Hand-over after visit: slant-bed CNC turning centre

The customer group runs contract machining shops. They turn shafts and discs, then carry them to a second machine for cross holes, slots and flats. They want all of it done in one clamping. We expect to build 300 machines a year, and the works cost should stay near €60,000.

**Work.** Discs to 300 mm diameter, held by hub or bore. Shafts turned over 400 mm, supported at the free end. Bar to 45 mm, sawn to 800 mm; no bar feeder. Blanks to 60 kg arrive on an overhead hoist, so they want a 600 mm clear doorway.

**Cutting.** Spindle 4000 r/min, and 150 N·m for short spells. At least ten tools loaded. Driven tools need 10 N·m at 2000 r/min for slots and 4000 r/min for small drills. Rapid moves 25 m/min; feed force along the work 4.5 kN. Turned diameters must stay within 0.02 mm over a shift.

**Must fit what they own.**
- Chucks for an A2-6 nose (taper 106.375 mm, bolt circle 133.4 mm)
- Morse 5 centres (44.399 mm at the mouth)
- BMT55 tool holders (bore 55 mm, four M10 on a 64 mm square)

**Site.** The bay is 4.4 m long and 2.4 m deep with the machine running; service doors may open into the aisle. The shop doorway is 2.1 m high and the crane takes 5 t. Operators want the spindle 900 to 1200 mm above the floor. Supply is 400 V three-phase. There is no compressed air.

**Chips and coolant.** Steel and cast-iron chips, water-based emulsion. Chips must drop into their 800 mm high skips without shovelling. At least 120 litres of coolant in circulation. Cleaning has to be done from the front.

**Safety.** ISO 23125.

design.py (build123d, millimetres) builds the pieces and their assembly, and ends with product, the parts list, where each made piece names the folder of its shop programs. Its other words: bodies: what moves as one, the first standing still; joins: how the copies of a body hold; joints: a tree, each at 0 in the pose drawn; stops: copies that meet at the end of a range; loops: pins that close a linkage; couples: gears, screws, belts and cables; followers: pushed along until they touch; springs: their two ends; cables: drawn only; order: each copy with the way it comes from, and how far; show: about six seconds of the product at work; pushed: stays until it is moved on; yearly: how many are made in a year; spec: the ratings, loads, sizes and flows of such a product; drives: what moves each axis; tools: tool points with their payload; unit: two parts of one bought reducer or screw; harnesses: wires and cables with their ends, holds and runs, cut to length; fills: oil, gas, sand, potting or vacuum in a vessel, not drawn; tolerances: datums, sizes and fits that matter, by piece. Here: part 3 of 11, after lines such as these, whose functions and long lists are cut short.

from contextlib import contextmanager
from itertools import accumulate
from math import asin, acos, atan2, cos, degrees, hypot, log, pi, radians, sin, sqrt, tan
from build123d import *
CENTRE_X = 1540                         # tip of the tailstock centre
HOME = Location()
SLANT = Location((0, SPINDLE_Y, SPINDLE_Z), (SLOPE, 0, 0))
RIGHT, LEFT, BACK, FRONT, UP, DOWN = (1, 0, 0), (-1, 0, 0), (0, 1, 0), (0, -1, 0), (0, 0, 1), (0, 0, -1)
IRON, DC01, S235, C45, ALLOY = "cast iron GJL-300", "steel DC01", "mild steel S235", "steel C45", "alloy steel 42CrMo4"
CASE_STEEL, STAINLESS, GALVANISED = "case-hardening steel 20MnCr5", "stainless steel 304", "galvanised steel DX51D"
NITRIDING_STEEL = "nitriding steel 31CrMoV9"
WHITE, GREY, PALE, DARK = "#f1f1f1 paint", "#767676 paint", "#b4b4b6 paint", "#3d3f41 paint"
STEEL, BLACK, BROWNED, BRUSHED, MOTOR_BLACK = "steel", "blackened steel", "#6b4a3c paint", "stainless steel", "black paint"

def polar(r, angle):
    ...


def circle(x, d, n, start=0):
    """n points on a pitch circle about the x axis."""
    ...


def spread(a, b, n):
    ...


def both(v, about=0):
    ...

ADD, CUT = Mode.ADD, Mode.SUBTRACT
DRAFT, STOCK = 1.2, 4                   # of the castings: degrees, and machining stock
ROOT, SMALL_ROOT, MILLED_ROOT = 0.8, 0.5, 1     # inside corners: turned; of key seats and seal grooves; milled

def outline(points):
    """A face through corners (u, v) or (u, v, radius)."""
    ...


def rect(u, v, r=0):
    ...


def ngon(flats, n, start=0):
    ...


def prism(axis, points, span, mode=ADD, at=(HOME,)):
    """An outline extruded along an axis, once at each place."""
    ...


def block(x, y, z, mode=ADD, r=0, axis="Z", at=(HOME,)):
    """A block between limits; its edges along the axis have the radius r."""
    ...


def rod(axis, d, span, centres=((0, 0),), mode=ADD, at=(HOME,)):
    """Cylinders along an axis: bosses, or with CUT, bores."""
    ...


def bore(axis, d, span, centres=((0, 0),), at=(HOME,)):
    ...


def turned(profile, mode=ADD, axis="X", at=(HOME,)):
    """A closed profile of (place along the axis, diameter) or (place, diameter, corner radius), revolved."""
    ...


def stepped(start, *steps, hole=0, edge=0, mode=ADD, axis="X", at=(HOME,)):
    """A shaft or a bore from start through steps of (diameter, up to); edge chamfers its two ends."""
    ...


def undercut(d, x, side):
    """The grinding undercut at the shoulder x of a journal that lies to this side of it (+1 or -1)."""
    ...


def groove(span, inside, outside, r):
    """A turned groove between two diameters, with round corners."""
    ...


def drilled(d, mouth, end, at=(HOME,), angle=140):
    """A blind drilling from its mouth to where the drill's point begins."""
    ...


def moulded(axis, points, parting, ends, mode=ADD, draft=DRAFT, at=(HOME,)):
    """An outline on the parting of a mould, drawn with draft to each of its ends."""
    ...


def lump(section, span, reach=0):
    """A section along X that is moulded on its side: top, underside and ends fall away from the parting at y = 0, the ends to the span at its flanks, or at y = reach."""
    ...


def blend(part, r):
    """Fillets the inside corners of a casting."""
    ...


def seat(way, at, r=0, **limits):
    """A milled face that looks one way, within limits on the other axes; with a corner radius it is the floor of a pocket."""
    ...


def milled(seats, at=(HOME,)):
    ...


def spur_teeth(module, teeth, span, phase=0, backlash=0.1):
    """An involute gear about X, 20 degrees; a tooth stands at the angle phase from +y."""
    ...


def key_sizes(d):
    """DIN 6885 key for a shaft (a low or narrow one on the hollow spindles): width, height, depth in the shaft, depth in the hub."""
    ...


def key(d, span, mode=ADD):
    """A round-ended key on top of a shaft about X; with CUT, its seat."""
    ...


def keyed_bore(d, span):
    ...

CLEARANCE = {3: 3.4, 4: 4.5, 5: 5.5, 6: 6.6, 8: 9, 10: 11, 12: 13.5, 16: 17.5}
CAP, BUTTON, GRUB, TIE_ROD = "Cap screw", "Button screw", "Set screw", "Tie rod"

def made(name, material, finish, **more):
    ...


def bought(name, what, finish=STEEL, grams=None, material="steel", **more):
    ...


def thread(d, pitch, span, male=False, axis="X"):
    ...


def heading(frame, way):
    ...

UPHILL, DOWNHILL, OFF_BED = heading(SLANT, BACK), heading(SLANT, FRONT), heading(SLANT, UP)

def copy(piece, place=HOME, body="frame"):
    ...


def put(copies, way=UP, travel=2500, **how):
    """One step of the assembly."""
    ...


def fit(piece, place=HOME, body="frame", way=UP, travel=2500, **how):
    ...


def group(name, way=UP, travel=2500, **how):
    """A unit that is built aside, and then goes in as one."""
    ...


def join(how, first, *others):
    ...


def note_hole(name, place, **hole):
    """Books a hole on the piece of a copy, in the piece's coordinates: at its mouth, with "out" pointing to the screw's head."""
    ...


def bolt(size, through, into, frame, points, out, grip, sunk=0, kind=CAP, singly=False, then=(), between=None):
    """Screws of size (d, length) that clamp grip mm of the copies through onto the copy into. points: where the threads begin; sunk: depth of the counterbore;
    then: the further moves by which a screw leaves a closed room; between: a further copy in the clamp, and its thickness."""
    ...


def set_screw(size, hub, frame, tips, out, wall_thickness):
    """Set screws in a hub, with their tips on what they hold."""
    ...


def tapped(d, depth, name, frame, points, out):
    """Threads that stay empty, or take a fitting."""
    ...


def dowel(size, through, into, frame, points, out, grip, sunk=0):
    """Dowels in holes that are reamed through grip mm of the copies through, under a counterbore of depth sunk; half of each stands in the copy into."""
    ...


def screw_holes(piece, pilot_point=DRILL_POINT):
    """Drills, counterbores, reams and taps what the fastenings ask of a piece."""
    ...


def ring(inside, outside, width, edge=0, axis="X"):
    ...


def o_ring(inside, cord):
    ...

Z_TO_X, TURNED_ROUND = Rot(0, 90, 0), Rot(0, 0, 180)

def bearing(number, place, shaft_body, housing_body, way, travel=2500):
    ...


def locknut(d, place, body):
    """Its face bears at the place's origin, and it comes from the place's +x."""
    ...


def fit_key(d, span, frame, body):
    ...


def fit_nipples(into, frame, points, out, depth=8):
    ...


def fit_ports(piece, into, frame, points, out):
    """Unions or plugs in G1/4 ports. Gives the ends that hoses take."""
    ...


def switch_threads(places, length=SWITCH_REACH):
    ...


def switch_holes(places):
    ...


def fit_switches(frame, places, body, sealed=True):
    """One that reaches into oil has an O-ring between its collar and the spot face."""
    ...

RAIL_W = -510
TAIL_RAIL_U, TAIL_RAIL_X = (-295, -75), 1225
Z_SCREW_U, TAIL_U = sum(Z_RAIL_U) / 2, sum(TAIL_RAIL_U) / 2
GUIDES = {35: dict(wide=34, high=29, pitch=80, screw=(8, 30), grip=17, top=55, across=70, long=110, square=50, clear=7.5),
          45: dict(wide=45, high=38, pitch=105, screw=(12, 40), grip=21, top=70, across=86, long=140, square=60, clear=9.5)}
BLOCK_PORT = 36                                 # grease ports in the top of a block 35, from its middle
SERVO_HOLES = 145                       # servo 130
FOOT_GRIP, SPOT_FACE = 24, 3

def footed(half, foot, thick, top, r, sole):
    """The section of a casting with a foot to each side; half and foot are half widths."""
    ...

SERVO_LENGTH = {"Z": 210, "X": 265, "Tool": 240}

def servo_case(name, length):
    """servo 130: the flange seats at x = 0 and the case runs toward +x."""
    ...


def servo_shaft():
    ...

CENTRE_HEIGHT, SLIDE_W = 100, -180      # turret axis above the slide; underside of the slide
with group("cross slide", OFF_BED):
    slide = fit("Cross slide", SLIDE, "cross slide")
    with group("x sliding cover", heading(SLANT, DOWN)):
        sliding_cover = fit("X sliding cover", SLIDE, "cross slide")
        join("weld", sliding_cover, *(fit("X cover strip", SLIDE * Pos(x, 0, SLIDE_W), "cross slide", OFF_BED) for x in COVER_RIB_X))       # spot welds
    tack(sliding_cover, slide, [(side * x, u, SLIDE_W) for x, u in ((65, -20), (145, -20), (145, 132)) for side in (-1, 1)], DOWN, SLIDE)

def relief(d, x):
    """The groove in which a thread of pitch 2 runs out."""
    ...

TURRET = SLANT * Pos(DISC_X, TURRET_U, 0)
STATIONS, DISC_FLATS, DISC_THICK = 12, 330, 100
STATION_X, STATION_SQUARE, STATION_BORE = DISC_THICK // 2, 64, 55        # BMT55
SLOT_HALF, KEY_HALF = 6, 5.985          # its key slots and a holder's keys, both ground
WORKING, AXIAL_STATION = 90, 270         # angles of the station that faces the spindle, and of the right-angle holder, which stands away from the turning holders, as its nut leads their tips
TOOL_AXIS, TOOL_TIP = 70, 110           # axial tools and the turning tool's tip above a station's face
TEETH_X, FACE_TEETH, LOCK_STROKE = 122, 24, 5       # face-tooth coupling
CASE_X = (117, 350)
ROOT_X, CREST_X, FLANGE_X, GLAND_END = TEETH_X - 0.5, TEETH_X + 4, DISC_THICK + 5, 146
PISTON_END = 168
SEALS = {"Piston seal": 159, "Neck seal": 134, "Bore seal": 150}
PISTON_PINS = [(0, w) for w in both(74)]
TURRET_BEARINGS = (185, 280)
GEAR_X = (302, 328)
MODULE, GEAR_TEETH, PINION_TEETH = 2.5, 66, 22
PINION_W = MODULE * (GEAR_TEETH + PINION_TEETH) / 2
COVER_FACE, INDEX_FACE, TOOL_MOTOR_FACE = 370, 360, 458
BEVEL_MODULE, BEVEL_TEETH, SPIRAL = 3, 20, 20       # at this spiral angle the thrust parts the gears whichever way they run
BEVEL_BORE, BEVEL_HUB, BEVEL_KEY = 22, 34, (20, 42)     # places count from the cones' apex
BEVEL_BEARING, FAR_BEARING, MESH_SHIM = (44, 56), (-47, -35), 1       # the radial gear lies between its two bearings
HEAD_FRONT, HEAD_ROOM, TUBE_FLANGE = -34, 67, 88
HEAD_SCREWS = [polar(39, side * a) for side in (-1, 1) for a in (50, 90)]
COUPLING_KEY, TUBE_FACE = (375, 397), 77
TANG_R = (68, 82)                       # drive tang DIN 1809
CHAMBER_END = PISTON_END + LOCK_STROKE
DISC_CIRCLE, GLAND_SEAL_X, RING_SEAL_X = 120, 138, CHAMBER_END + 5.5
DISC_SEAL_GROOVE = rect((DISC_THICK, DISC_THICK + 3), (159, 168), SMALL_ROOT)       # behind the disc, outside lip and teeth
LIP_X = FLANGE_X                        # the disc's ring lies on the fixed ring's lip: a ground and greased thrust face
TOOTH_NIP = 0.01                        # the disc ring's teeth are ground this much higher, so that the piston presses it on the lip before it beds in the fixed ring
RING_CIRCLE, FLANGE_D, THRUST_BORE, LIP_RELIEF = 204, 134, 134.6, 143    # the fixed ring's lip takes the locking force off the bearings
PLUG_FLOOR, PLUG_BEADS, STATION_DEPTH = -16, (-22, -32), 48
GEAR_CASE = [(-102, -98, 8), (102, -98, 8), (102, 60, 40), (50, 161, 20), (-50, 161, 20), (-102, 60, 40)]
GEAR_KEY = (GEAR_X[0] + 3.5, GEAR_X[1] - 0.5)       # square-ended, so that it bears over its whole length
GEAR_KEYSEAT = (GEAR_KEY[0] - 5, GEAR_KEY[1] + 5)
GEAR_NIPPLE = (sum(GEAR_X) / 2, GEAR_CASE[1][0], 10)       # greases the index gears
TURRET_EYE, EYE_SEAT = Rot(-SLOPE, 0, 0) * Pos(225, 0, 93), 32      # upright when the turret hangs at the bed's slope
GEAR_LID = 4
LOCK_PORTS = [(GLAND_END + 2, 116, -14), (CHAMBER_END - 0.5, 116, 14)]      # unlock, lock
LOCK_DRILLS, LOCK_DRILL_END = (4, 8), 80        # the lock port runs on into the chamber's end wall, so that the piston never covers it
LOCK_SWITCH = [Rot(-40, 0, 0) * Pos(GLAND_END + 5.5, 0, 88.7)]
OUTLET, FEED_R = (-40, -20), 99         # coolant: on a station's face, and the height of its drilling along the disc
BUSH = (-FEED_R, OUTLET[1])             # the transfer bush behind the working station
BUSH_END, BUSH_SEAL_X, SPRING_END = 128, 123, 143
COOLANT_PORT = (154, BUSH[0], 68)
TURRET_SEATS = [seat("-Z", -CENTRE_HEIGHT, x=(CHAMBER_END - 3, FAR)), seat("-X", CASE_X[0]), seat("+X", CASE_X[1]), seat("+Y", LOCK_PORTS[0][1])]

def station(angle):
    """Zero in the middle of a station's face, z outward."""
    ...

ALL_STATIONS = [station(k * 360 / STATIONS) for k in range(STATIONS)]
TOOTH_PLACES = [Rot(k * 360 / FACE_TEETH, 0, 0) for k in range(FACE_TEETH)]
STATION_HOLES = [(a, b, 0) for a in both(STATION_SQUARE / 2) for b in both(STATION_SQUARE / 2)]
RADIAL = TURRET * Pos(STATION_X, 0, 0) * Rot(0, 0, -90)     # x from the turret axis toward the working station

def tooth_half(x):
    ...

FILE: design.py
def face_teeth(flank, span, mode):
    """Radial teeth of 60 degrees, or their gaps, from one half of their section."""
    prism("Z", flank + [(x, -y, r) for x, y, r in flank[::-1]], span, mode, TOOTH_PLACES)


PISTON_FACE, TOOTH_ROOT = CREST_X + 0.5, 0.75
RING_GAP = [(ROOT_X, tooth_half(ROOT_X), TOOTH_ROOT), (PISTON_FACE, tooth_half(PISTON_FACE), 0)]
PISTON_TOOTH = [(TEETH_X, tooth_half(TEETH_X), 0), (PISTON_FACE, tooth_half(PISTON_FACE), TOOTH_ROOT), *((x, tooth_half(PISTON_FACE) + 1, 0) for x in (PISTON_FACE, PISTON_FACE + 1))]


def seal_groove(x, inside, outside):
    """For an O-ring of 3.55."""
    groove(both(2.4, x), inside, outside, SMALL_ROOT)


def turret_housing_form():
    """The drum round the locking piston, the footed body, and the gear case."""
    span = (CASE_X[0] - 4.5, CHAMBER_END + 12.5)
    with BuildPart() as drum:
        rod("X", 228, (0, CASE_X[1]))
        moulded("Y", rect((0, CASE_X[1]), (-35, COOLANT_PORT[2] + STOCK)), 0, both(119))       # boss of the ports
        moulded("Y", rect(span, both(130)), 0, both(125), Mode.INTERSECT)
        blend(drum, 6)
    with BuildPart() as part:
        lump(footed(76, 110, 32, 82, 30, -CENTRE_HEIGHT - STOCK - 2), (CHAMBER_END + 2, CASE_X[1] + 2))
        lump(GEAR_CASE, (286, CASE_X[1] + 2), 110)
        blend(part, 3)
        add(drum.part)
        blend(part, 3)
    return part.part


def turret_housing_core():
    with BuildPart() as part:
        stepped(CASE_X[0] - 50, (168, CHAMBER_END - STOCK), (115, GEAR_X[0] - 2), (176, CASE_X[1] + 50))
        block((GEAR_X[0] - 2, CASE_X[1] + 50), both(42), (0, PINION_W + 42), r=42, axis="X")
        fillet([e for step in part.faces().filter_by(Axis.X).sort_by(Axis.X)[1:3] for e in step.outer_wire().edges()], 2)
    return part.part


@made("Turret housing", IRON, DARK, threads=switch_threads(LOCK_SWITCH))
def make_turret_housing():
    with BuildPart() as part:
        add(turret_housing_form())
        add(turret_housing_core(), mode=CUT)
        milled(TURRET_SEATS)
        turned([(CASE_X[0], 0), (CASE_X[0], 180), (CASE_X[0] + 2, 176), (CHAMBER_END, 176), (CHAMBER_END, 0)], CUT)
        bore("X", 124.97, (CHAMBER_END, TURRET_BEARINGS[0] + 22))
        bore("X", 124.97, (TURRET_BEARINGS[1], GEAR_X[0]))
        for (x, u, w), d in zip(LOCK_PORTS, LOCK_DRILLS):
            drilled(d, (x, u, w), (x, LOCK_DRILL_END, w), angle=118)
        switch_holes(LOCK_SWITCH)
        bore("X", 12, (CASE_X[0], SPRING_END), [BUSH])
        drilled(6, (SPRING_END, *BUSH), (COOLANT_PORT[0], *BUSH))
        drilled(8, COOLANT_PORT, (*COOLANT_PORT[:2], BUSH[1] - 4))
        bore("Z", 23, (COOLANT_PORT[2], 120), [COOLANT_PORT[:2]])
        bore("Z", EYE_SEAT, (0, 10), at=[TURRET_EYE])
        screw_holes("Turret housing")
    return part.part


def fixed_ring_blank(lip_x=LIP_X):
    with BuildPart() as part:
        turned([(DISC_THICK + 1, THRUST_BORE), (DISC_THICK + 1, 226), (DISC_THICK + 2, 228), (CASE_X[0], 228), (CASE_X[0], 175.97), (CREST_X, 175.97), (CREST_X, 141), (lip_x, 141), (lip_x, THRUST_BORE)])
        groove((lip_x, FLANGE_X + 3), 136, LIP_RELIEF, SMALL_ROOT)
        undercut(175.97, CASE_X[0], 1)
    return part.part


@made("Fixed tooth ring", CASE_STEEL, STEEL)
def make_fixed_tooth_ring():
    with BuildPart() as part:
        add(fixed_ring_blank())
        turned(DISC_SEAL_GROOVE, CUT)
        face_teeth(RING_GAP, (68, 90), CUT)
        bore("X", 12.2, (DISC_THICK, CASE_X[0]), [BUSH])
        screw_holes("Fixed tooth ring")
    return part.part


def disc_ring_blank():
    with BuildPart() as part:
        turned([(FLANGE_X, 100), (FLANGE_X, 139), (FLANGE_X + 1.5, 140), (CREST_X - 1, 140), (CREST_X, 138), (CREST_X, 118), (ROOT_X - 1, 118, ROOT), (ROOT_X - 1, 100)])
    return part.part


@made("Disc tooth ring", CASE_STEEL, STEEL)
def make_disc_tooth_ring():
    with BuildPart() as part:
        add(disc_ring_blank())
        face_teeth([(x + TOOTH_NIP, half, r) for x, half, r in RING_GAP], (54, 72), CUT)
        screw_holes("Disc tooth ring")
    return part.part


@made("Piston gland", C45, STEEL)
def make_piston_gland():
    with BuildPart() as part:
        turned([(CREST_X, 166), (CREST_X, 176.04), (GLAND_END - 1.5, 176.04), (GLAND_END, 174.5), (GLAND_END, 168), (GLAND_END - 2, 166)])
        seal_groove(GLAND_SEAL_X, 170, 178)
    return part.part


@made("Seal ring", C45, STEEL)
def make_seal_ring():
    with BuildPart() as part:
        turned([(CHAMBER_END, 101.5), (CHAMBER_END, 125.02), (TURRET_BEARINGS[0] - 1, 125.02), (TURRET_BEARINGS[0], 123.5), (TURRET_BEARINGS[0], 100.1), (CHAMBER_END + 1, 100.1)])
        seal_groove(RING_SEAL_X, 98, 106)
        seal_groove(RING_SEAL_X, 119, 127)
    return part.part


def piston_body():
    stepped(PISTON_FACE, (165.94, GLAND_END + 4), (175.94, PISTON_END), hole=100, edge=1)
    undercut(165.94, GLAND_END + 4, -1)
    for seal, inside, outside in (("Piston seal", 170, 178), ("Neck seal", 160, 168), ("Bore seal", 98, 106)):
        seal_groove(SEALS[seal], inside, outside)


PISTON_CROWN = [(TEETH_X, 120), (TEETH_X, 161), (PISTON_FACE, 161, ROOT), (PISTON_FACE, 163), (PISTON_FACE + 2, 163), (PISTON_FACE + 2, 116), (PISTON_FACE, 116), (PISTON_FACE, 120, ROOT)]


def piston_blank():
    with BuildPart() as part:
        turned(PISTON_CROWN)
        piston_body()
    return part.part


@made("Locking piston", CASE_STEEL, STEEL)
def make_locking_piston():
    with BuildPart() as part:
        face_teeth(PISTON_TOOTH, (55, 85), ADD)
        turned(PISTON_CROWN, Mode.INTERSECT)
        piston_body()
        for p in PISTON_PINS:
            drilled(8.1, (PISTON_END, *p), (PISTON_END - 21, *p))
    return part.part


@bought("Piston seal", "ORING 170x3.55", "black rubber", material="rubber NBR")
def make_piston_seal():
    return o_ring(170, 3.55)


@bought("Neck seal", "ORING 160x3.55", "black rubber", material="rubber NBR")
def make_neck_seal():
    return o_ring(160, 3.55)


@bought("Bore seal", "ORING 99x3.55", "black rubber", material="rubber NBR")
def make_bore_seal():
    return o_ring(99, 3.55)


@bought("Ring seal", "ORING 119x3.55", "black rubber", material="rubber NBR")
def make_ring_seal():
    return o_ring(119, 3.55)


@bought("Bush seal", "ORING 8.5x2", "black rubber", material="rubber NBR")
def make_bush_seal():
    return o_ring(8.5, 2)


@made("Transfer bush", "bronze CuSn12", "bronze")
def make_transfer_bush():
    with BuildPart() as part:
        stepped(DISC_THICK, (11.94, BUSH_END), hole=5.5, edge=0.5)
        stepped(BUSH_SEAL_X - 1.3, (13, BUSH_SEAL_X + 1.3), hole=8.7, mode=CUT)
    return part.part


BUSH_SPRING = {"wire": 1.2, "outer": 11, "active_coils": 4, "free_length": 21, "fitted_length": SPRING_END - BUSH_END}


@made("Bush spring", STAINLESS, BRUSHED)
def make_bush_spring():
    return ring(BUSH_SPRING["outer"] - 2 * BUSH_SPRING["wire"], BUSH_SPRING["outer"], BUSH_SPRING["fitted_length"], axis="Z")


@made("Turret spindle", CASE_STEEL, STEEL, threads=[thread(80, 2, (GEAR_X[1] + 3, 345), True)])
def make_turret_spindle():
    shoulder = TURRET_BEARINGS[0]
    with BuildPart() as part:
        stepped(DISC_THICK - 6, (89.97, DISC_THICK), (FLANGE_D, FLANGE_X), (99.94, shoulder - 3), (80, 345), hole=62, edge=1)
        turned([(shoulder - 3, 70), (shoulder - 3, 99.94), (shoulder - 1, 97), (shoulder, 92), (shoulder, 70)])     # lead-in for the seals
        for d, x, side in ((89.97, DISC_THICK, -1), (99.94, FLANGE_X, 1), (80, shoulder, 1)):
            undercut(d, x, side)
        relief(80, GEAR_X[1] - 1)
        key(80, GEAR_KEYSEAT, CUT)
        screw_holes("Turret spindle")
    return part.part


@bought("Gear key", "parallel key DIN 6885 B 10x8x22")
def make_gear_key():
    width, height, deep, _ = key_sizes(80)
    with BuildPart() as part:
        block(GEAR_KEY, both(width / 2), (40 - deep, 40 - deep + height), r=SMALL_ROOT, axis="X")
    return part.part


@made("Turret spacer", C45, STEEL)
def make_turret_spacer():
    return ring(80.1, 92, TURRET_BEARINGS[1] - TURRET_BEARINGS[0] - 22, 0.5)


@made("Index gear", CASE_STEEL, STEEL)
def make_index_gear():
    with BuildPart() as part:
        spur_teeth(MODULE, GEAR_TEETH, (0, GEAR_X[1] - GEAR_X[0]), 90 + 180 / GEAR_TEETH)
        turned([(0, 94), (0, 180), (1, 180), (1, 98)], CUT)     # the hub bears on the inner ring only
        keyed_bore(80, (0, GEAR_X[1] - GEAR_X[0]))
    return part.part


PINION_HUB = [(27, 20), (27, 46), (28, 46), (28, 42, ROOT), (46, 42), (46, 20)]


@made("Index pinion", CASE_STEEL, STEEL)
def make_index_pinion():
    with BuildPart() as part:
        spur_teeth(MODULE, PINION_TEETH, (0, 28), 270)
        turned(PINION_HUB)
        keyed_bore(20, (0, 46))
        screw_holes("Index pinion")
    return part.part


def rear_cover_form():
    with BuildPart() as part:
        lump(GEAR_CASE, (CASE_X[1] - 2, COVER_FACE + 1.5))
        lump(rect(both(65), both(66), 10), (TOOL_MOTOR_FACE - 20, TOOL_MOTOR_FACE + 2))
        neck = (COVER_FACE + 1.5, TOOL_MOTOR_FACE - 19.5)
        revolve(outline([(neck[0], 0), (neck[0], 59), (neck[0], 50, 8), (neck[1], 50, 8), (neck[1], 59), (neck[1], 0)]), Axis.X)
    return part.part


def rear_cover_core():
    with BuildPart() as part:
        stepped(CASE_X[1] - 30, (36, COVER_FACE), (72, TOOL_MOTOR_FACE + 30))
        fillet(part.edges().filter_by(GeomType.CIRCLE).group_by(Axis.X)[1], 2)
        moulded("Y", rect((380, 430), both(21), 9), 0, [75], draft=2)       # window to the coupling
    return part.part


@made("Turret rear cover", IRON, DARK)
def make_turret_rear_cover():
    with BuildPart() as part:
        add(rear_cover_form())
        add(rear_cover_core(), mode=CUT)
        milled([seat("-X", CASE_X[1]), seat("+X", TOOL_MOTOR_FACE)])
        bore("X", 60, (CASE_X[1], CASE_X[1] + 3))
        bore("X", 110, (TOOL_MOTOR_FACE - 7, TOOL_MOTOR_FACE))                                          # servo 130 input
        stepped(CASE_X[1], (60, INDEX_FACE), (82, COVER_FACE + 5), mode=CUT, at=[Pos(0, 0, PINION_W)])   # planetary 80 mount
        screw_holes("Turret rear cover")
    return part.part


INDEX = "AC servo 750 W, 400 V, 2.4 N m (7.2 peak), 3000 r/min, with planetary gearbox 80, 10:1"
TOOL_SERVO = "AC servo motor 130, 400 V 3.7 kW, 15 N m (45 peak), 5000 r/min"


@bought("Index motor case", INDEX, MOTOR_BLACK, 5200)
def make_index_motor_case():
    with BuildPart() as part:
        stepped(-3, (60, 0), (80, 95))
        block((95, 240), both(40), both(40), r=8, axis="X")
        rod("Y", 22, (30, 62), [(185, 0), (222, 0)])
        bore("X", 20.1, (-3, 40))
        screw_holes("Index motor case")
    return part.part


@bought("Index motor shaft", INDEX)
def make_index_motor_shaft():
    with BuildPart() as part:
        stepped(-40, (20, 39.9), edge=1)
        key(20, (-38, -10))
    return part.part


@bought("Tool motor case", TOOL_SERVO, MOTOR_BLACK, 14000)
def make_tool_motor_case():
    return servo_case("Tool motor case", SERVO_LENGTH["Tool"])


@bought("Tool motor shaft", TOOL_SERVO)
def make_tool_motor_shaft():
    return servo_shaft()


@made("Centre tube", C45, STEEL)
def make_centre_tube():
    with BuildPart() as part:
        stepped(TUBE_FACE, (TUBE_FLANGE - 0.03, 92), (59.97, CASE_X[1] + 3), edge=0.5)
        stepped(TUBE_FACE, (HEAD_ROOM, 85.5), (46.98, STATION_X + BEVEL_BEARING[1]), (36, CASE_X[1] - 9), (42, CASE_X[1] + 3), mode=CUT)
        screw_holes("Centre tube")
    return part.part


@made("Central shaft", ALLOY, STEEL)
def make_central_shaft():
    with BuildPart() as part:
        stepped(STATION_X + 17, (BEVEL_BORE + 0.02, STATION_X + BEVEL_BEARING[0] + 0.5), (25, STATION_X + BEVEL_BEARING[1]), (30, CASE_X[1] - 14), (25.5, CASE_X[1] - 9), (20, 400), edge=0.5)
        key(BEVEL_BORE, [STATION_X + x for x in BEVEL_KEY], CUT)
        key(20, COUPLING_KEY, CUT)
    return part.part


@made("Radial shaft", ALLOY, STEEL)
def make_radial_shaft():
    seats = (20, FAR_BEARING[1] + 0.1), (BEVEL_BORE + 0.02, BEVEL_BEARING[0] + 0.5), (25, BEVEL_BEARING[1])
    with BuildPart() as part:
        stepped(FAR_BEARING[0], seats[0], (BEVEL_BORE - 0.2, BEVEL_KEY[0] - 2), *seats[1:], (30, 76), edge=0.5)
        for d, x in seats:
            undercut(d, x, -1)
        block((TANG_R[0] - 2, 80), both(4.2), both(16), CUT, MILLED_ROOT)
        key(BEVEL_BORE, BEVEL_KEY, CUT)
    return part.part


def on_cone(rise, share=1):
    """A place on the back cone of a mitre gear, or a share of the way from the apex to it: along the axis, and radius."""
    r = BEVEL_MODULE * BEVEL_TEETH / 2
    return share * (r - rise * BEVEL_MODULE / sqrt(2)), share * (r + rise * BEVEL_MODULE / sqrt(2))


def bevel_blank():
    corners = [on_cone(rise, share) for rise, share in ((-1.9, 0.7), (1, 0.7), (1, 1), (-1.9, 1))]
    back = BEVEL_BEARING[0] - MESH_SHIM
    with BuildPart() as part:
        turned([(corners[0][0], BEVEL_BORE), *((x, 2 * r) for x, r in corners), (corners[-1][0], BEVEL_HUB, ROOT), (back, BEVEL_HUB), (back, BEVEL_BORE)])
    return part.part

def bevel_gear(hand):
    """Spiral mitre gear, 20 degrees, involute on its back cone; the cones' apex is the origin."""
    flank = [(-1.25, 1.2), (-1.17, 1.02), (-1, 0.95), (-0.68, 0.93), (0.2, 0.7), (1.2, 0.21)]       # height and half thickness of a tooth, in modules
    left, right = ([Vector(x, *polar(r, 90 + side * (180 / BEVEL_TEETH - degrees(half * BEVEL_MODULE / r)))) for rise, half in flank for x, r in [on_cone(rise)]] for side in (1, -1))

    def gap(share):
        twist = hand * degrees(sqrt(2) * tan(radians(SPIRAL)) * log(share / 0.85))
        a, b = ([(p * share).rotate(Axis.X, twist) for p in side] for side in (left, right))
        return Wire([Edge.make_three_point_arc(*a[:3]), Edge.make_line(*a[2:4]), Edge.make_three_point_arc(*a[3:]), Edge.make_line(a[5], b[5]),
                     Edge.make_three_point_arc(*b[:2:-1]), Edge.make_line(b[3], b[2]), Edge.make_three_point_arc(*b[2::-1]), Edge.make_line(b[0], a[0])])

    with BuildPart() as part:
        add(bevel_blank())
        one = Solid.make_loft([gap(share) for share in spread(0.62, 1.08, 4)])
        add([Rot((k + 0.75) * 360 / BEVEL_TEETH, 0, 0) * one for k in range(BEVEL_TEETH)], mode=CUT)
        keyed_bore(BEVEL_BORE, (10, BEVEL_BEARING[0]))
    return part.part


@made("Bevel gear", NITRIDING_STEEL, STEEL)
def make_bevel_gear():
    return bevel_gear(1)


@made("Radial bevel gear", NITRIDING_STEEL, STEEL)
def make_radial_bevel_gear():
    return bevel_gear(-1)


@bought("Mesh shim", "shim rings DIN 988 22 x 30, a pack of about 1 chosen for backlash and tooth contact")
def make_mesh_shim():
    return ring(BEVEL_BORE + 0.1, 30, MESH_SHIM)


RING_NUT, RING_NUT_THICK = 50, 6
CROSS_BORE = (FAR_BEARING[0] - 3, (34, FAR_BEARING[0]), (41.97, 0), (43, BEVEL_BEARING[0]), (47, 54), (RING_NUT + 1, 57), (RING_NUT, 80))      # far seat, shoulder, near seat, relief, thread


def gear_head_drum():
    stepped(HEAD_FRONT, (156, -4.2), (2 * TANG_R[0] - 2, 4.2), (156, 17), (148, 29.5), hole=HEAD_ROOM, edge=1)      # the groove guides the idle tools' tangs
    bore("X", TUBE_FLANGE, (TUBE_FACE - STATION_X, 30))


@made("Gear head", C45, STEEL, threads=[{"male": False, "d": RING_NUT, "pitch": 1.5, "from": [0, -55.5, 0], "to": [0, -78, 0]}])
def make_gear_head():
    with BuildPart() as part:
        gear_head_drum()
        block((HEAD_FRONT, 30), (-36, -8), both(HEAD_ROOM / 2), CUT, 8.5, "X")
        stepped(*CROSS_BORE, mode=CUT, at=[Rot(0, 0, -90)])
        screw_holes("Gear head")
    return part.part


@made("Gear head lid", C45, STEEL)
def make_gear_head_lid():
    """With the sealed bearings of both shafts it shuts the mitre gears in with their high-speed gear grease; its nipple lies behind the cap plate."""
    with BuildPart() as part:
        rod("X", 102, (HEAD_FRONT - GEAR_LID, HEAD_FRONT))
        screw_holes("Gear head lid")
    return part.part


@made("Bearing ring nut", C45, BLACK, threads=[thread(RING_NUT, 1.5, (0, RING_NUT_THICK), True)])
def make_bearing_ring_nut():
    with BuildPart() as part:
        stepped(0, (RING_NUT, RING_NUT_THICK), hole=34, edge=0.8)
        bore("X", 4, (2, RING_NUT_THICK), [(0, z) for z in both(20.5)])
    return part.part


@made("Tool disc", ALLOY, STEEL)
def make_tool_disc():
    with BuildPart() as part:
        prism("X", ngon(DISC_FLATS, STATIONS), (0, DISC_THICK))
        stepped(0, (160, 80), (90, DISC_THICK), mode=CUT)
        stepped(-90, (25, -STATION_DEPTH), (STATION_BORE, 0), mode=CUT, axis="Z", at=ALL_STATIONS)
        block(both(STATION_X), both(SLOT_HALF), (-5, 0), CUT, at=ALL_STATIONS)      # key slots
        block(both(SLOT_HALF), both(45), (-5, 0), CUT, at=ALL_STATIONS)
        crossing = (*OUTLET, FEED_R - DISC_FLATS / 2)                       # coolant
        drilled(6.5, (*OUTLET, 0), (*OUTLET, crossing[2] - 4), ALL_STATIONS, 118)
        drilled(8, (STATION_X, *crossing[1:]), (OUTLET[0] - 4, *crossing[1:]), ALL_STATIONS)
        screw_holes("Tool disc")
    return part.part


@made("Disc cap", C45, STEEL)
def make_disc_cap():
    with BuildPart() as part:
        stepped(-10, (198, 0), (159.9, 4), hole=70, edge=1.5)
        screw_holes("Disc cap")
    return part.part


@made("Cap plate", C45, BLACK)
def make_cap_plate():
    with BuildPart() as part:
        stepped(-6, (102, 0), edge=0.5)
        screw_holes("Cap plate")
    return part.part


@made("Station plug", "acetal (POM)", "#b9bcbf plastic")
def make_station_plug():
    with BuildPart() as part:
        stepped(-STATION_DEPTH, (STATION_BORE - 0.6, -6), edge=1, axis="Z")
        for z in PLUG_BEADS:                                    # they seal in the bore, and hold the plug
            turned([(z - 3, 50), (z - 3, STATION_BORE - 0.6), (z - 1.5, STATION_BORE + 0.15), (z + 1.5, STATION_BORE + 0.15), (z + 3, STATION_BORE - 0.6), (z + 3, 50)], axis="Z")
        bore("Z", 40, (PLUG_FLOOR, -6))
        turned(rect((-14, -10), (38, 44), SMALL_ROOT), CUT, "Z")            # for the hook that draws it
    return part.part


def sunk_head(d, at, out):
    place = [Plane(at, z_dir=out).location]
    turned(rect((-1.5, 0), (d, d + 1)), CUT, "Z", place)
    prism("Z", ngon(d / 2, 6), (-2, 0), CUT, place)


def spot_face(mouth, end, deep):
    """A flat floor square to a slanted drilling, on which the drill starts."""
    rod("Z", SPOT_D, (-20, deep), mode=CUT, at=[Plane(mouth, z_dir=Vector(end) - Vector(mouth)).location])


def holder_keys(count=2, half=KEY_HALF):
    """A driven holder is located by its spigot and two keys; a fixed one by four, in both slots of the BMT55 station."""
    block(both(half), (30, 42), (-4, 0), at=[Rot(0, 0, k * 360 / count) for k in range(count)])


BAR_SCREWS, SLEEVE_SCREW = (-34, -4), 26        # two pass through the sleeve onto the bar, one holds the sleeve by its flat
FLANK_SCREWS = (-14, 0, 14)             # close together, between the seats of the holder's screws
TOP_PLUG, FACE_PLUGS = (-13, 26), [(y, 15) for y in both(12)]       # spare threads, blanked against chips
GAUGE_HOLE = (-19, -42, 17), (-19, -37, 17)
WEDGE_TAPER, HOLDER_ROOT = 25 * tan(radians(7)), 3
WEDGE_DRAW = 4                          # to the slot's floor; the thinnest shank, 25 h13, takes 2.7 of it
TURNING_NOZZLE, BORING_NOZZLES = (-22, -10, 78), [(-50, y, 30) for y in both(-OUTLET[1])]
RADIAL_NOZZLE, AXIAL_NOZZLE = (38, OUTLET[1], 26), (-56, OUTLET[1], 20)
TURNING_PASSAGE = (*OUTLET, -1), (*TURNING_NOZZLE[:2], 40)
BORING_PASSAGE = (OUTLET[0], OUTLET[1] - 2, -2), (OUTLET[0], *BORING_NOZZLES[1][1:])
SPOT_D, TURNING_SPOT, BORING_SPOT = 8, 3.5, 9       # spot faces for these two, and their depths along them


@made("Turning holder", ALLOY, BROWNED)
def make_turning_holder():
    with BuildPart() as part:
        prism("Y", [(-75, 0), (45, 0), (45, 28), (-3, 28, HOLDER_ROOT), (-3, 78), (-75, 78)], both(42))
        holder_keys(4)
        prism("Z", [(-75, -25), (-50, -25, MILLED_ROOT), (-50, 22, MILLED_ROOT), (-75, 22 + WEDGE_TAPER)], (0, 78), CUT)       # tool 25 x 25 and its wedge
        spot_face(*TURNING_PASSAGE, TURNING_SPOT)
        drilled(4, *TURNING_PASSAGE)
        drilled(5, TURNING_NOZZLE, (*TURNING_NOZZLE[:2], 36))
        drilled(5, *GAUGE_HOLE)
        screw_holes("Turning holder")
    return part.part


@made("Tool wedge", ALLOY, STEEL)
def make_tool_wedge():
    with BuildPart() as part:
        prism("Z", [(-78, 0), (-50 - WEDGE_DRAW, 0), (-50 - WEDGE_DRAW, 22 + WEDGE_DRAW / 25 * WEDGE_TAPER), (-78, 22 + 28 / 25 * WEDGE_TAPER)], (6, 76))
        screw_holes("Tool wedge")
    return part.part


@bought("Turning tool", "turning tool holder 25 x 25 x 135 with carbide insert WNMG 08", BLACK)
def make_turning_tool():
    with BuildPart() as part:
        prism("Y", [(-50, -25), (-75, -25), (-75, 80), (-81, 86), (-81, TOOL_TIP - 2), (-50, TOOL_TIP - 8)], (-25, 0))
        chamfer(part.edges().filter_by(Axis.Z).group_by(Axis.X)[-1], MILLED_ROOT)
        prism("Y", [(-82, TOOL_TIP, 0.8), (-81, TOOL_TIP - 13), (-69, TOOL_TIP - 14), (-69, TOOL_TIP - 1.5)], (-4.8, 0.2))
        prism("Y", [(-80, 104, 2), (-68, 76, 4), (-54, 88, 4), (-73, 107, 2)], (0, 7))       # the insert's clamp
        sunk_head(8, (-65, 7, 87), BACK)
    return part.part


@made("Boring holder", ALLOY, BROWNED)
def make_boring_holder():
    with BuildPart() as part:
        prism("X", [(-42, 0), (42, 0), (42, 30), (32, 84), (16, 100), (-16, 100), (-32, 84), (-42, 30)], (-50, 45))
        holder_keys(4)
        block(both(9.5), both(18.5), (16, 100), CUT, 9, at=[Pos(x, y, 0) for x in both(32) for y in both(42)])      # seats of the screws
        bore("X", 40, (-50, 45), [(0, TOOL_AXIS)])
        for mouth in BORING_NOZZLES:
            drilled(5, mouth, (-34, *mouth[1:]))
        drilled(4, (*OUTLET, 0), (*OUTLET, BORING_NOZZLES[0][2]))
        spot_face(*BORING_PASSAGE, BORING_SPOT)
        drilled(5, *BORING_PASSAGE)
        screw_holes("Boring holder")
    return part.part


COLLAR_HOLE, COLLAR_HOLE_X = 8, -10


@made("Boring sleeve", ALLOY, STEEL)
def make_boring_sleeve():
    with BuildPart() as part:
        stepped(-20, (48, 0), (39.97, 85), hole=20, edge=1)
        undercut(39.97, 0, 1)
        block((5, 85), both(15), (19, 21), CUT)
        for axis in "YZ":
            bore(axis, COLLAR_HOLE, both(25), [(COLLAR_HOLE_X, 0)])
        bore("Z", CLEARANCE[10], (0, 25), [(x + 50, 0) for x in BAR_SCREWS])
    return part.part


def spray_tube(leg, bend):
    """It stands on Z, and its last leg is bent toward -X."""
    rise, aside = polar(leg, bend)
    with BuildPart() as part:
        with BuildLine() as path:
            FilletPolyline((0, 0, -8), (0, 0, 16), (-aside, 0, 16 + rise), radius=12)
        with BuildSketch(Plane.XY.offset(-8)):
            Circle(3)
            Circle(2, mode=CUT)
        sweep(path=path.line)
    return part.part


SPRAY_TUBE = dict(finish="nickel", material="brass", threads=[thread(6, 1, (-8, 0), True, "Z")])


@bought("Coolant nozzle", "bendable coolant spray tube 6 x 50 with M6 end", **SPRAY_TUBE)
def make_coolant_nozzle():
    return spray_tube(34, 65)


@bought("Spray tube", "bendable coolant spray tube 6 x 52 with M6 end", **SPRAY_TUBE)
def make_spray_tube():
    return spray_tube(36, 18)


RADIAL_HOLDER, AXIAL_HOLDER = "straight driven tool holder BMT55, ER32, 1:1", "right-angle driven tool holder BMT55, ER32, 1:1"


RADIAL_MOUTH, AXIAL_MOUTH, AXIAL_TOP, AXIAL_LID = 79, 103, 102, 2
COLLET_CONE = [(-28, 32 - 56 * tan(radians(8))), (0, 32)]       # ER32 chuck; zero at its mouth


def collet_nut(skirt):
    with BuildPart() as part:
        turned([(-skirt, 40), (-skirt, 50), (6, 50), (12, 42), (12, 26), (6.5, 32.4), (1, 32.4), (1, 40)])
        block((-6, 16), both(3.5), (22, 26), CUT, 3, at=[Rot(a, 0, 0) for a in range(0, 360, 60)])
    return part.part


@bought("Collet nut", "collet nut ER32", BLACK, threads=[thread(40, 1.5, (-12, 0))])
def make_collet_nut():
    return collet_nut(12)


@bought("Ground collet nut", "collet nut ER32, ground and balanced", threads=[thread(40, 1.5, (-14, 0))])
def make_ground_collet_nut():
    return collet_nut(14)


@bought("Collet", "spring collet ER32, clamp range 9 to 10")
def make_collet():
    with BuildPart() as part:
        turned([(-28, 10), *COLLET_CONE, (6.5, 32.4), (12, 26), (12, 10)])
        block((-22, 13), both(0.4), (0, 20), CUT, at=[Rot(a, 0, 0) for a in range(0, 360, 60)])
    return part.part


def drive_tang():
    rod("Z", 18, (TANG_R[1] - DISC_FLATS / 2, -40))
    block(both(4), both(8), (TANG_R[0] - DISC_FLATS / 2, -60))


@bought("Radial holder body", RADIAL_HOLDER, BLACK)
def make_radial_holder_body():
    with BuildPart() as part:
        block(both(44), both(42), (0, RADIAL_NOZZLE[2]), r=6)
        stepped(-45, (STATION_BORE - 0.02, 0), (62, 46), edge=2, axis="Z")
        holder_keys()
        stepped(-45, (18.1, -30), (36.1, 46), mode=CUT, axis="Z")
        bore("Z", 3, (0, 10), [OUTLET])                         # coolant
        bore("X", 2.5, (OUTLET[0], RADIAL_NOZZLE[0]), [(OUTLET[1], 8)])
        bore("Z", 3, (6, RADIAL_NOZZLE[2]), [RADIAL_NOZZLE[:2]])
        sunk_head(10, (-44, -10, 12), LEFT)
        screw_holes("Radial holder body")
    return part.part


@bought("Radial holder spindle", RADIAL_HOLDER, threads=[thread(40, 1.5, (RADIAL_MOUTH - 16, RADIAL_MOUTH), True, "Z")])
def make_radial_holder_spindle():
    with BuildPart() as part:
        stepped(-45, (18, -29.9), (36, 46.5), (60, 52), (54, 55), (60, 60), (40, RADIAL_MOUTH), axis="Z")
        drive_tang()
        turned([(-34, 0), (-34, 24), *COLLET_CONE, (0, 0)], CUT, "Z", [Pos(0, 0, RADIAL_MOUTH)])
    return part.part


@bought("End mill", "carbide end mill 10 x 72, four flutes", BLACK)
def make_end_mill():
    with BuildPart() as part:
        rod("Z", 10, (0, 72))
        with BuildSketch(Plane.XY.offset(40), mode=Mode.PRIVATE) as lands:
            Circle(4.98)
            with PolarLocations(5, 4):
                Circle(2.4, mode=CUT)
        bore("Z", 10, (40, 72))
        add(Solid.extrude_linear_with_rotation(lands.sketch.face(), (0, 0, 40), (0, 0, 32), 210))      # helix of 30 degrees
    return part.part


@bought("Axial holder body", AXIAL_HOLDER, "#9a6a4c paint")
def make_axial_holder_body():
    with BuildPart() as part:
        prism("X", [(-42, 0), (42, 0), (42, 92), (32, AXIAL_TOP), (-32, AXIAL_TOP), (-42, 92)], (AXIAL_NOZZLE[0], 52))
        rod("Z", STATION_BORE - 0.02, (-45, 0))
        holder_keys()
        drive_tang()
        bore("X", 36.1, (AXIAL_NOZZLE[0], 0), [(0, TOOL_AXIS)])
        bore("Z", 3, (0, AXIAL_NOZZLE[2]), [OUTLET])            # coolant
        bore("X", 4, (AXIAL_NOZZLE[0], OUTLET[0] + 3), [AXIAL_NOZZLE[1:]])
        sunk_head(5, (46, 0, AXIAL_TOP), UP)
        screw_holes("Axial holder body")
    return part.part


@bought("Axial holder lid", AXIAL_HOLDER, BLACK)
def make_axial_holder_lid():
    with BuildPart() as part:
        prism("Z", [(-18, -32), (18, -32), (44, 0, 45), (18, 32), (-18, 32), (-44, 0, 45)], (0, AXIAL_LID))
        screw_holes("Axial holder lid")
    return part.part


@bought("Axial holder flange", AXIAL_HOLDER, BLACK)
def make_axial_holder_flange():
    with BuildPart() as part:
        stepped(-8, (84, 0), hole=36.1, edge=1)
        block((-8, 0), both(42), (AXIAL_TOP - TOOL_AXIS - 1, 42), CUT)
        heads = [Rot(a, 0, 0) * Pos(0, 0, 37.5) for a in range(45, 360, 90)]        # its sunk screws
        turned(rect((-8, -6), (5.5, 6.5)), CUT, at=heads)
        prism("X", ngon(2.5, 6), (-8, -6), CUT, heads)
    return part.part


@bought("Axial holder spindle", AXIAL_HOLDER, threads=[thread(40, 1.5, (AXIAL_MOUTH - 16, AXIAL_MOUTH), True)])
def make_axial_holder_spindle():
    with BuildPart() as part:
        stepped(0.1, (36, 64.5), (68, 72), (60, 80), (40, AXIAL_MOUTH))
        block((73, 80), both(30), (27.5, 31), CUT, at=[HOME, Rot(180, 0, 0)])       # spanner flats
        turned([(-34, 0), (-34, 24), *COLLET_CONE, (0, 0)], CUT, at=[Pos(AXIAL_MOUTH, 0, 0)])
    return part.part


def on_turret(x):
    return TURRET * Pos(x, 0, 0)


def fit_holder(pieces, angle, fore, aft):
    """A holder on its station; fore and aft: length, grip and counterbore of its front and rear screws."""
    place = TURRET * station(angle)
    holder, *more = put([copy(piece, place * shift, body) for piece, shift, body in pieces], heading(place, UP), 100 if len(pieces) > 1 else 20)
    for points, (length, grip, sunk) in ((STATION_HOLES[:2], fore), (STATION_HOLES[2:], aft)):
        bolt((10, length), holder, disc, place, points, UP, grip, sunk)
    return place, holder, *more


def fit_nozzle(piece, holder, place, at, out, aside):
    """aside: the way that it is bent."""
    tapped(6, 10, holder, place, [at], out)
    fit(piece, place * Plane(at, x_dir=-Vector(aside), z_dir=out).location, "tool disc", heading(place, out), 10)


def tool_up():
    for place in ALL_STATIONS:
        tapped(10, 18, disc, TURRET * place, STATION_HOLES, UP)
    for angle in [a for a in range(0, 360, 360 // STATIONS) if a not in (AXIAL_STATION, WORKING)]:     # each bore without a driven holder is plugged, under the fixed holders too
        place = TURRET * station(angle)
        join("press", disc, fit("Station plug", place, "tool disc", heading(place, UP), 60))
    for angle in (-30, 60, 210):
        place, holder = fit_holder([("Turning holder", HOME, "tool disc")], angle, (80, 65, 13), (30, 16, 12))
        set_screw((8, 12), holder, place, [(*TOP_PLUG, TURNING_NOZZLE[2] - 12)], UP, 12)
        fit_nozzle("Coolant nozzle", holder, place, TURNING_NOZZLE, UP, LEFT)
        tools = [fit("Turning tool", place, "tool disc", LEFT, 100)] if angle == 60 else []
        wedge = fit("Tool wedge", place, "tool disc", LEFT, 100)
        join("clamp", wedge, *tools)
        wedge_screws = [(-50, 12, h) for h in (19, 41, 63)]
        tapped(8, 14 + WEDGE_DRAW, holder, place, wedge_screws, LEFT)
        bolt((8, 30), wedge, holder, place, wedge_screws, LEFT, 19, 9)
    for angle in (120, 180, 300):
        place, holder = fit_holder([("Boring holder", HOME, "tool disc")], angle, (30, 16, 84), (30, 16, 84))
        fit("Boring sleeve", place * Pos(-50, 0, TOOL_AXIS), "tool disc", LEFT, 120)
        set_screw((8, 12), holder, place, [(SLEEVE_SCREW, 0, TOOL_AXIS + 19)], UP, 11)
        set_screw((10, 20), holder, place, [(x, 0, TOOL_AXIS + 10) for x in BAR_SCREWS], UP, 20)
        set_screw((8, 12), holder, place, [(x, 20, TOOL_AXIS) for x in FLANK_SCREWS], BACK, 15.5)
        set_screw((5, 5), holder, place, [(BORING_NOZZLES[0][0] + 5, *p) for p in FACE_PLUGS], LEFT, 5)
        for at in BORING_NOZZLES:
            fit_nozzle("Spray tube", holder, place, at, LEFT, (0, -at[1], TOOL_AXIS - at[2]))
    place, holder, _ = fit_holder([("Radial holder body", HOME, "tool disc"), ("Radial holder spindle", HOME, "live tool")], WORKING, (30, 16, 10), (30, 16, 10))
    collet, _ = (fit(piece, place * Pos(0, 0, RADIAL_MOUTH) * Rot(0, -90, 0), "live tool", heading(place, UP), 60) for piece in ("Collet", "Ground collet nut"))
    join("clamp", collet, fit("End mill", place * Pos(0, 0, 62), "live tool", heading(place, UP), 60))
    fit_nozzle("Spray tube", holder, place, RADIAL_NOZZLE, UP, (-RADIAL_NOZZLE[0], -RADIAL_NOZZLE[1], 0))
    axial = {"body": HOME, "lid": Pos(0, 0, AXIAL_TOP), "flange": Pos(AXIAL_NOZZLE[0], 0, TOOL_AXIS), "spindle": Pos(0, 0, TOOL_AXIS) * TURNED_ROUND}
    place, holder, gear_lid, *_ = fit_holder([(f"Axial holder {name}", shift, "tool disc") for name, shift in axial.items()], AXIAL_STATION, (100, 85, 17), (100, 85, 17))
    bolt((4, 10), gear_lid, holder, place, [(x, y, AXIAL_TOP) for x in both(17) for y in both(21)], UP, AXIAL_LID, kind=BUTTON)
    fit("Collet nut", place * Pos(-AXIAL_MOUTH, 0, TOOL_AXIS) * TURNED_ROUND, "tool disc", LEFT, 60)
    fit_nozzle("Spray tube", holder, place, AXIAL_NOZZLE, LEFT, (0, -AXIAL_NOZZLE[1], TOOL_AXIS - AXIAL_NOZZLE[2]))


INDEXER = TURRET * Pos(INDEX_FACE, 0, PINION_W)
with group("turret", OFF_BED):
    turret_case = fit("Turret housing", TURRET, "cross slide")
    join("press", turret_case, bearing("6016", on_turret(TURRET_BEARINGS[0]), "tool disc", "cross slide", LEFT)[1])
    fit("Turret spacer", on_turret(TURRET_BEARINGS[0] + 22), "tool disc", RIGHT)
    join("press", turret_case, bearing("6016", on_turret(TURRET_BEARINGS[1]), "tool disc", "cross slide", RIGHT)[1])
    with group("seal ring", LEFT):
        join("press", turret_case, fit("Seal ring", TURRET, "cross slide"))
        for seal in ("Bore seal", "Ring seal"):
            fit(seal, on_turret(RING_SEAL_X) * Z_TO_X, "cross slide", LEFT)
    for p in PISTON_PINS:                                       # they keep the piston from turning
        note_hole(turret_case, TURRET * Plane((CHAMBER_END, *p), z_dir=LEFT).location, ream=8, depth=11)
        join("press", turret_case, fit("Dowel 8x30", TURRET * Pos(CHAMBER_END - 19.5, *p) * Z_TO_X, "cross slide", LEFT))
    with group("locking piston", LEFT):
        fit("Locking piston", TURRET, "locking piston")
        for seal, x in SEALS.items():
            fit(seal, on_turret(x) * Z_TO_X, "locking piston", LEFT)
    with group("piston gland", LEFT):
        join("press", turret_case, fit("Piston gland", TURRET, "cross slide"))
        fit("Piston seal", on_turret(GLAND_SEAL_X) * Z_TO_X, "cross slide", LEFT)
    with group("turret spindle", LEFT):
        turret_spindle = fit("Turret spindle", TURRET, "tool disc")
        disc_ring = fit("Disc tooth ring", TURRET, "tool disc", RIGHT)
    with group("fixed tooth ring", LEFT):
        fixed_ring = fit("Fixed tooth ring", TURRET, "cross slide")
        fit("Neck seal", on_turret(DISC_THICK + 1.5) * Z_TO_X, "cross slide", LEFT)
    bolt((8, 20), fixed_ring, turret_case, TURRET, circle(CASE_X[0], RING_CIRCLE, 8, 22.5), LEFT, 7.5, 8.5)
    dowel((10, 20), [fixed_ring], turret_case, TURRET, circle(CASE_X[0], RING_CIRCLE, 2, 90), LEFT, 16)
    fit("Bush spring", TURRET * Pos(BUSH_END, *BUSH) * Z_TO_X, "cross slide", LEFT)
    with group("transfer bush", LEFT):
        fit("Transfer bush", TURRET * Pos(0, *BUSH), "transfer bush")
        fit("Bush seal", TURRET * Pos(BUSH_SEAL_X, *BUSH) * Z_TO_X, "transfer bush", RIGHT)
    disc = fit("Tool disc", TURRET, "tool disc", LEFT)
    bolt((8, 20), disc, disc_ring, TURRET, circle(FLANGE_X, DISC_CIRCLE, 8, 22.5), LEFT, 11, 14, between=(turret_spindle, FLANGE_X - DISC_THICK))
    dowel((10, 20), [disc, turret_spindle], disc_ring, TURRET, circle(FLANGE_X, DISC_CIRCLE, 2), LEFT, 25)
    fit("Gear key", TURRET, "tool disc", OFF_BED, 8)
    fit("Index gear", on_turret(GEAR_X[0]), "tool disc", RIGHT)
    locknut(80, on_turret(GEAR_X[1]), "tool disc")
    with group("turret rear cover", RIGHT):
        rear_cover = fit("Turret rear cover", TURRET, "cross slide")
        index_case, _ = put([copy("Index motor case", INDEXER, "cross slide"), copy("Index motor shaft", INDEXER, "index pinion")], RIGHT)
        bolt((6, 20), rear_cover, index_case, INDEXER, circle(0, 70, 4, 45), LEFT, 10)
        set_screw((8, 12), fit("Index pinion", TURRET * Pos(GEAR_X[0], 0, PINION_W), "index pinion", LEFT), INDEXER, [(-21, 10, 0)], BACK, 11)
    bolt((8, 30), rear_cover, turret_case, TURRET, [(CASE_X[1], a * u, w) for a in both(1) for u, w in ((88, -82), (90, 52), (48, 136))], RIGHT, 17, 2 * SPOT_FACE)
    with group("tool drive", LEFT):
        centre_tube = fit("Centre tube", TURRET, "cross slide")
        bearing("6004", on_turret(CASE_X[1] - 9), "tool drive", "cross slide", RIGHT)
        central_shaft = fit("Central shaft", TURRET, "tool drive", LEFT)
        join("press", centre_tube, bearing("6005", on_turret(STATION_X + BEVEL_BEARING[0]), "tool drive", "cross slide", LEFT)[1])
        fit("Mesh shim", on_turret(STATION_X + BEVEL_BEARING[0] - MESH_SHIM), "tool drive", LEFT)
        fit_key(BEVEL_BORE, BEVEL_KEY, on_turret(STATION_X), "tool drive")
        fit_key(20, COUPLING_KEY, TURRET, "tool drive")
        join("press", central_shaft, fit("Bevel gear", on_turret(STATION_X), "tool drive", LEFT))
    bolt((5, 16), rear_cover, centre_tube, TURRET, circle(CASE_X[1] + 3, 51, 4, 45), RIGHT, 8, 9)
    tool_coupling = fit("Coupling", on_turret(COVER_FACE + 2), "tool drive", RIGHT)
    tool_case, tool_shaft = put([copy("Tool motor case", on_turret(TOOL_MOTOR_FACE), "cross slide"), copy("Tool motor shaft", on_turret(TOOL_MOTOR_FACE), "tool drive")], RIGHT)
    bolt((8, 30), tool_case, rear_cover, TURRET, circle(TOOL_MOTOR_FACE, SERVO_HOLES, 4, 45), RIGHT, 12)
    join("clamp", tool_coupling, central_shaft, tool_shaft)
    with group("gear head", LEFT):
        gear_head = fit("Gear head", on_turret(STATION_X), "cross slide")
        join("press", gear_head, bearing("6004", RADIAL * Pos(FAR_BEARING[0], 0, 0), "radial shaft", "cross slide", DOWNHILL)[1])
        radial_gear = fit("Radial bevel gear", RADIAL, "radial shaft", path=[[7.5 * v for v in UPHILL], [-100, 0, 0]])
        with group("radial shaft", DOWNHILL):
            radial_shaft = fit("Radial shaft", RADIAL, "radial shaft")
            bearing("6005", RADIAL * Pos(BEVEL_BEARING[0], 0, 0), "radial shaft", "cross slide", UPHILL)
            fit("Mesh shim", RADIAL * Pos(BEVEL_BEARING[0] - MESH_SHIM, 0, 0), "radial shaft", UPHILL)
            fit_key(BEVEL_BORE, BEVEL_KEY, RADIAL, "radial shaft")
        join("press", radial_shaft, radial_gear)
        fit("Bearing ring nut", RADIAL * Pos(BEVEL_BEARING[1], 0, 0), "cross slide", DOWNHILL)
    head_lid, head_length = fit("Gear head lid", on_turret(STATION_X), "cross slide", LEFT), TUBE_FACE - STATION_X - HEAD_FRONT
    bolt((6, 75), head_lid, centre_tube, TURRET, [(TUBE_FACE, *p) for p in HEAD_SCREWS], LEFT, head_length + GEAR_LID, between=(gear_head, head_length))
    fit_nipples(head_lid, on_turret(STATION_X), [(HEAD_FRONT - GEAR_LID, -10, 0)], LEFT, GEAR_LID + 1)
    disc_cap = fit("Disc cap", TURRET, "tool disc", LEFT)
    bolt((6, 20), disc_cap, disc, TURRET, circle(0, 180, 6, 30), LEFT, 3.5, 6.5)
    bolt((4, 10), fit("Cap plate", on_turret(-10), "tool disc", LEFT), disc_cap, TURRET, circle(-10, 86, 6, 30), LEFT, 3.5, 2.5, BUTTON)
    tool_up()
    fit_switches(TURRET, LOCK_SWITCH, "cross slide")
    fit_nipples(turret_case, TURRET, [GEAR_NIPPLE], BACK, 16)
    turret_ends = [*fit_ports("Union", turret_case, TURRET, LOCK_PORTS, BACK), *fit_ports("Union", turret_case, TURRET, [COOLANT_PORT], UP)]
bolt((12, 40), turret_case, slide, TURRET, [(x, u, -CENTRE_HEIGHT) for x in (206, 228, 272) for u in both(95)], UP, 21, 12)
dowel((12, 50), [turret_case], slide, TURRET, [(250, u, -CENTRE_HEIGHT) for u in both(95)], UP, 30 + SPOT_FACE)
tapped(12, 24, turret_case, TURRET * TURRET_EYE, [(0, 0, 0)], UP)       # eye bolt DIN 580 M12, 340 kg


# ================================================================ tailstock
# The tailstock's frame: the slant frame, with zero at the tip of the centre.
TAIL = SLANT * Pos(CENTRE_X, 0, 0)
TAIL_X, TAIL_HALF = (140, 440), 152     # the base
TAIL_W, SPLIT_W = RAIL_W + GUIDES[35]["top"], -385
QUILL_X, QUILL_D = 118, 90
MT5, MT5_TAPER, MT5_LENGTH = 44.399, 0.0526, 129.5      # MT5 socket
LUG_X, BARREL_END = (150, 200), TAIL_X[1] - 42
BASE_DRAINS = [(x, u) for x in both(50, sum(TAIL_X) / 2) for u in both(35, TAIL_U)]
TAIL_MIDDLE = sum(TAIL_X) / 2
TAIL_BLOCK_X = (TAIL_X[0] + 60, TAIL_X[1] - 60)
(NIPPLE_U, WIPER_U), GREASE_W = both(TAIL_HALF - 2, TAIL_U), TAIL_W + 13       # a nipple for each block, on the operator's side of the base
GREASE_WAYS = [(x + side * way * BLOCK_PORT, u) for u, side in zip(TAIL_RAIL_U, (1, -1)) for x, way in zip(TAIL_BLOCK_X, (1, -1))]
TAIL_SEATS = [seat("-Z", SPLIT_W), seat("-X", TAIL_X[0], z=both(80))]


def morse(length, point=0):
    return [(QUILL_X, 0), (QUILL_X, MT5), (QUILL_X + length, MT5 - length * MT5_TAPER), (QUILL_X + length + point, 0)]
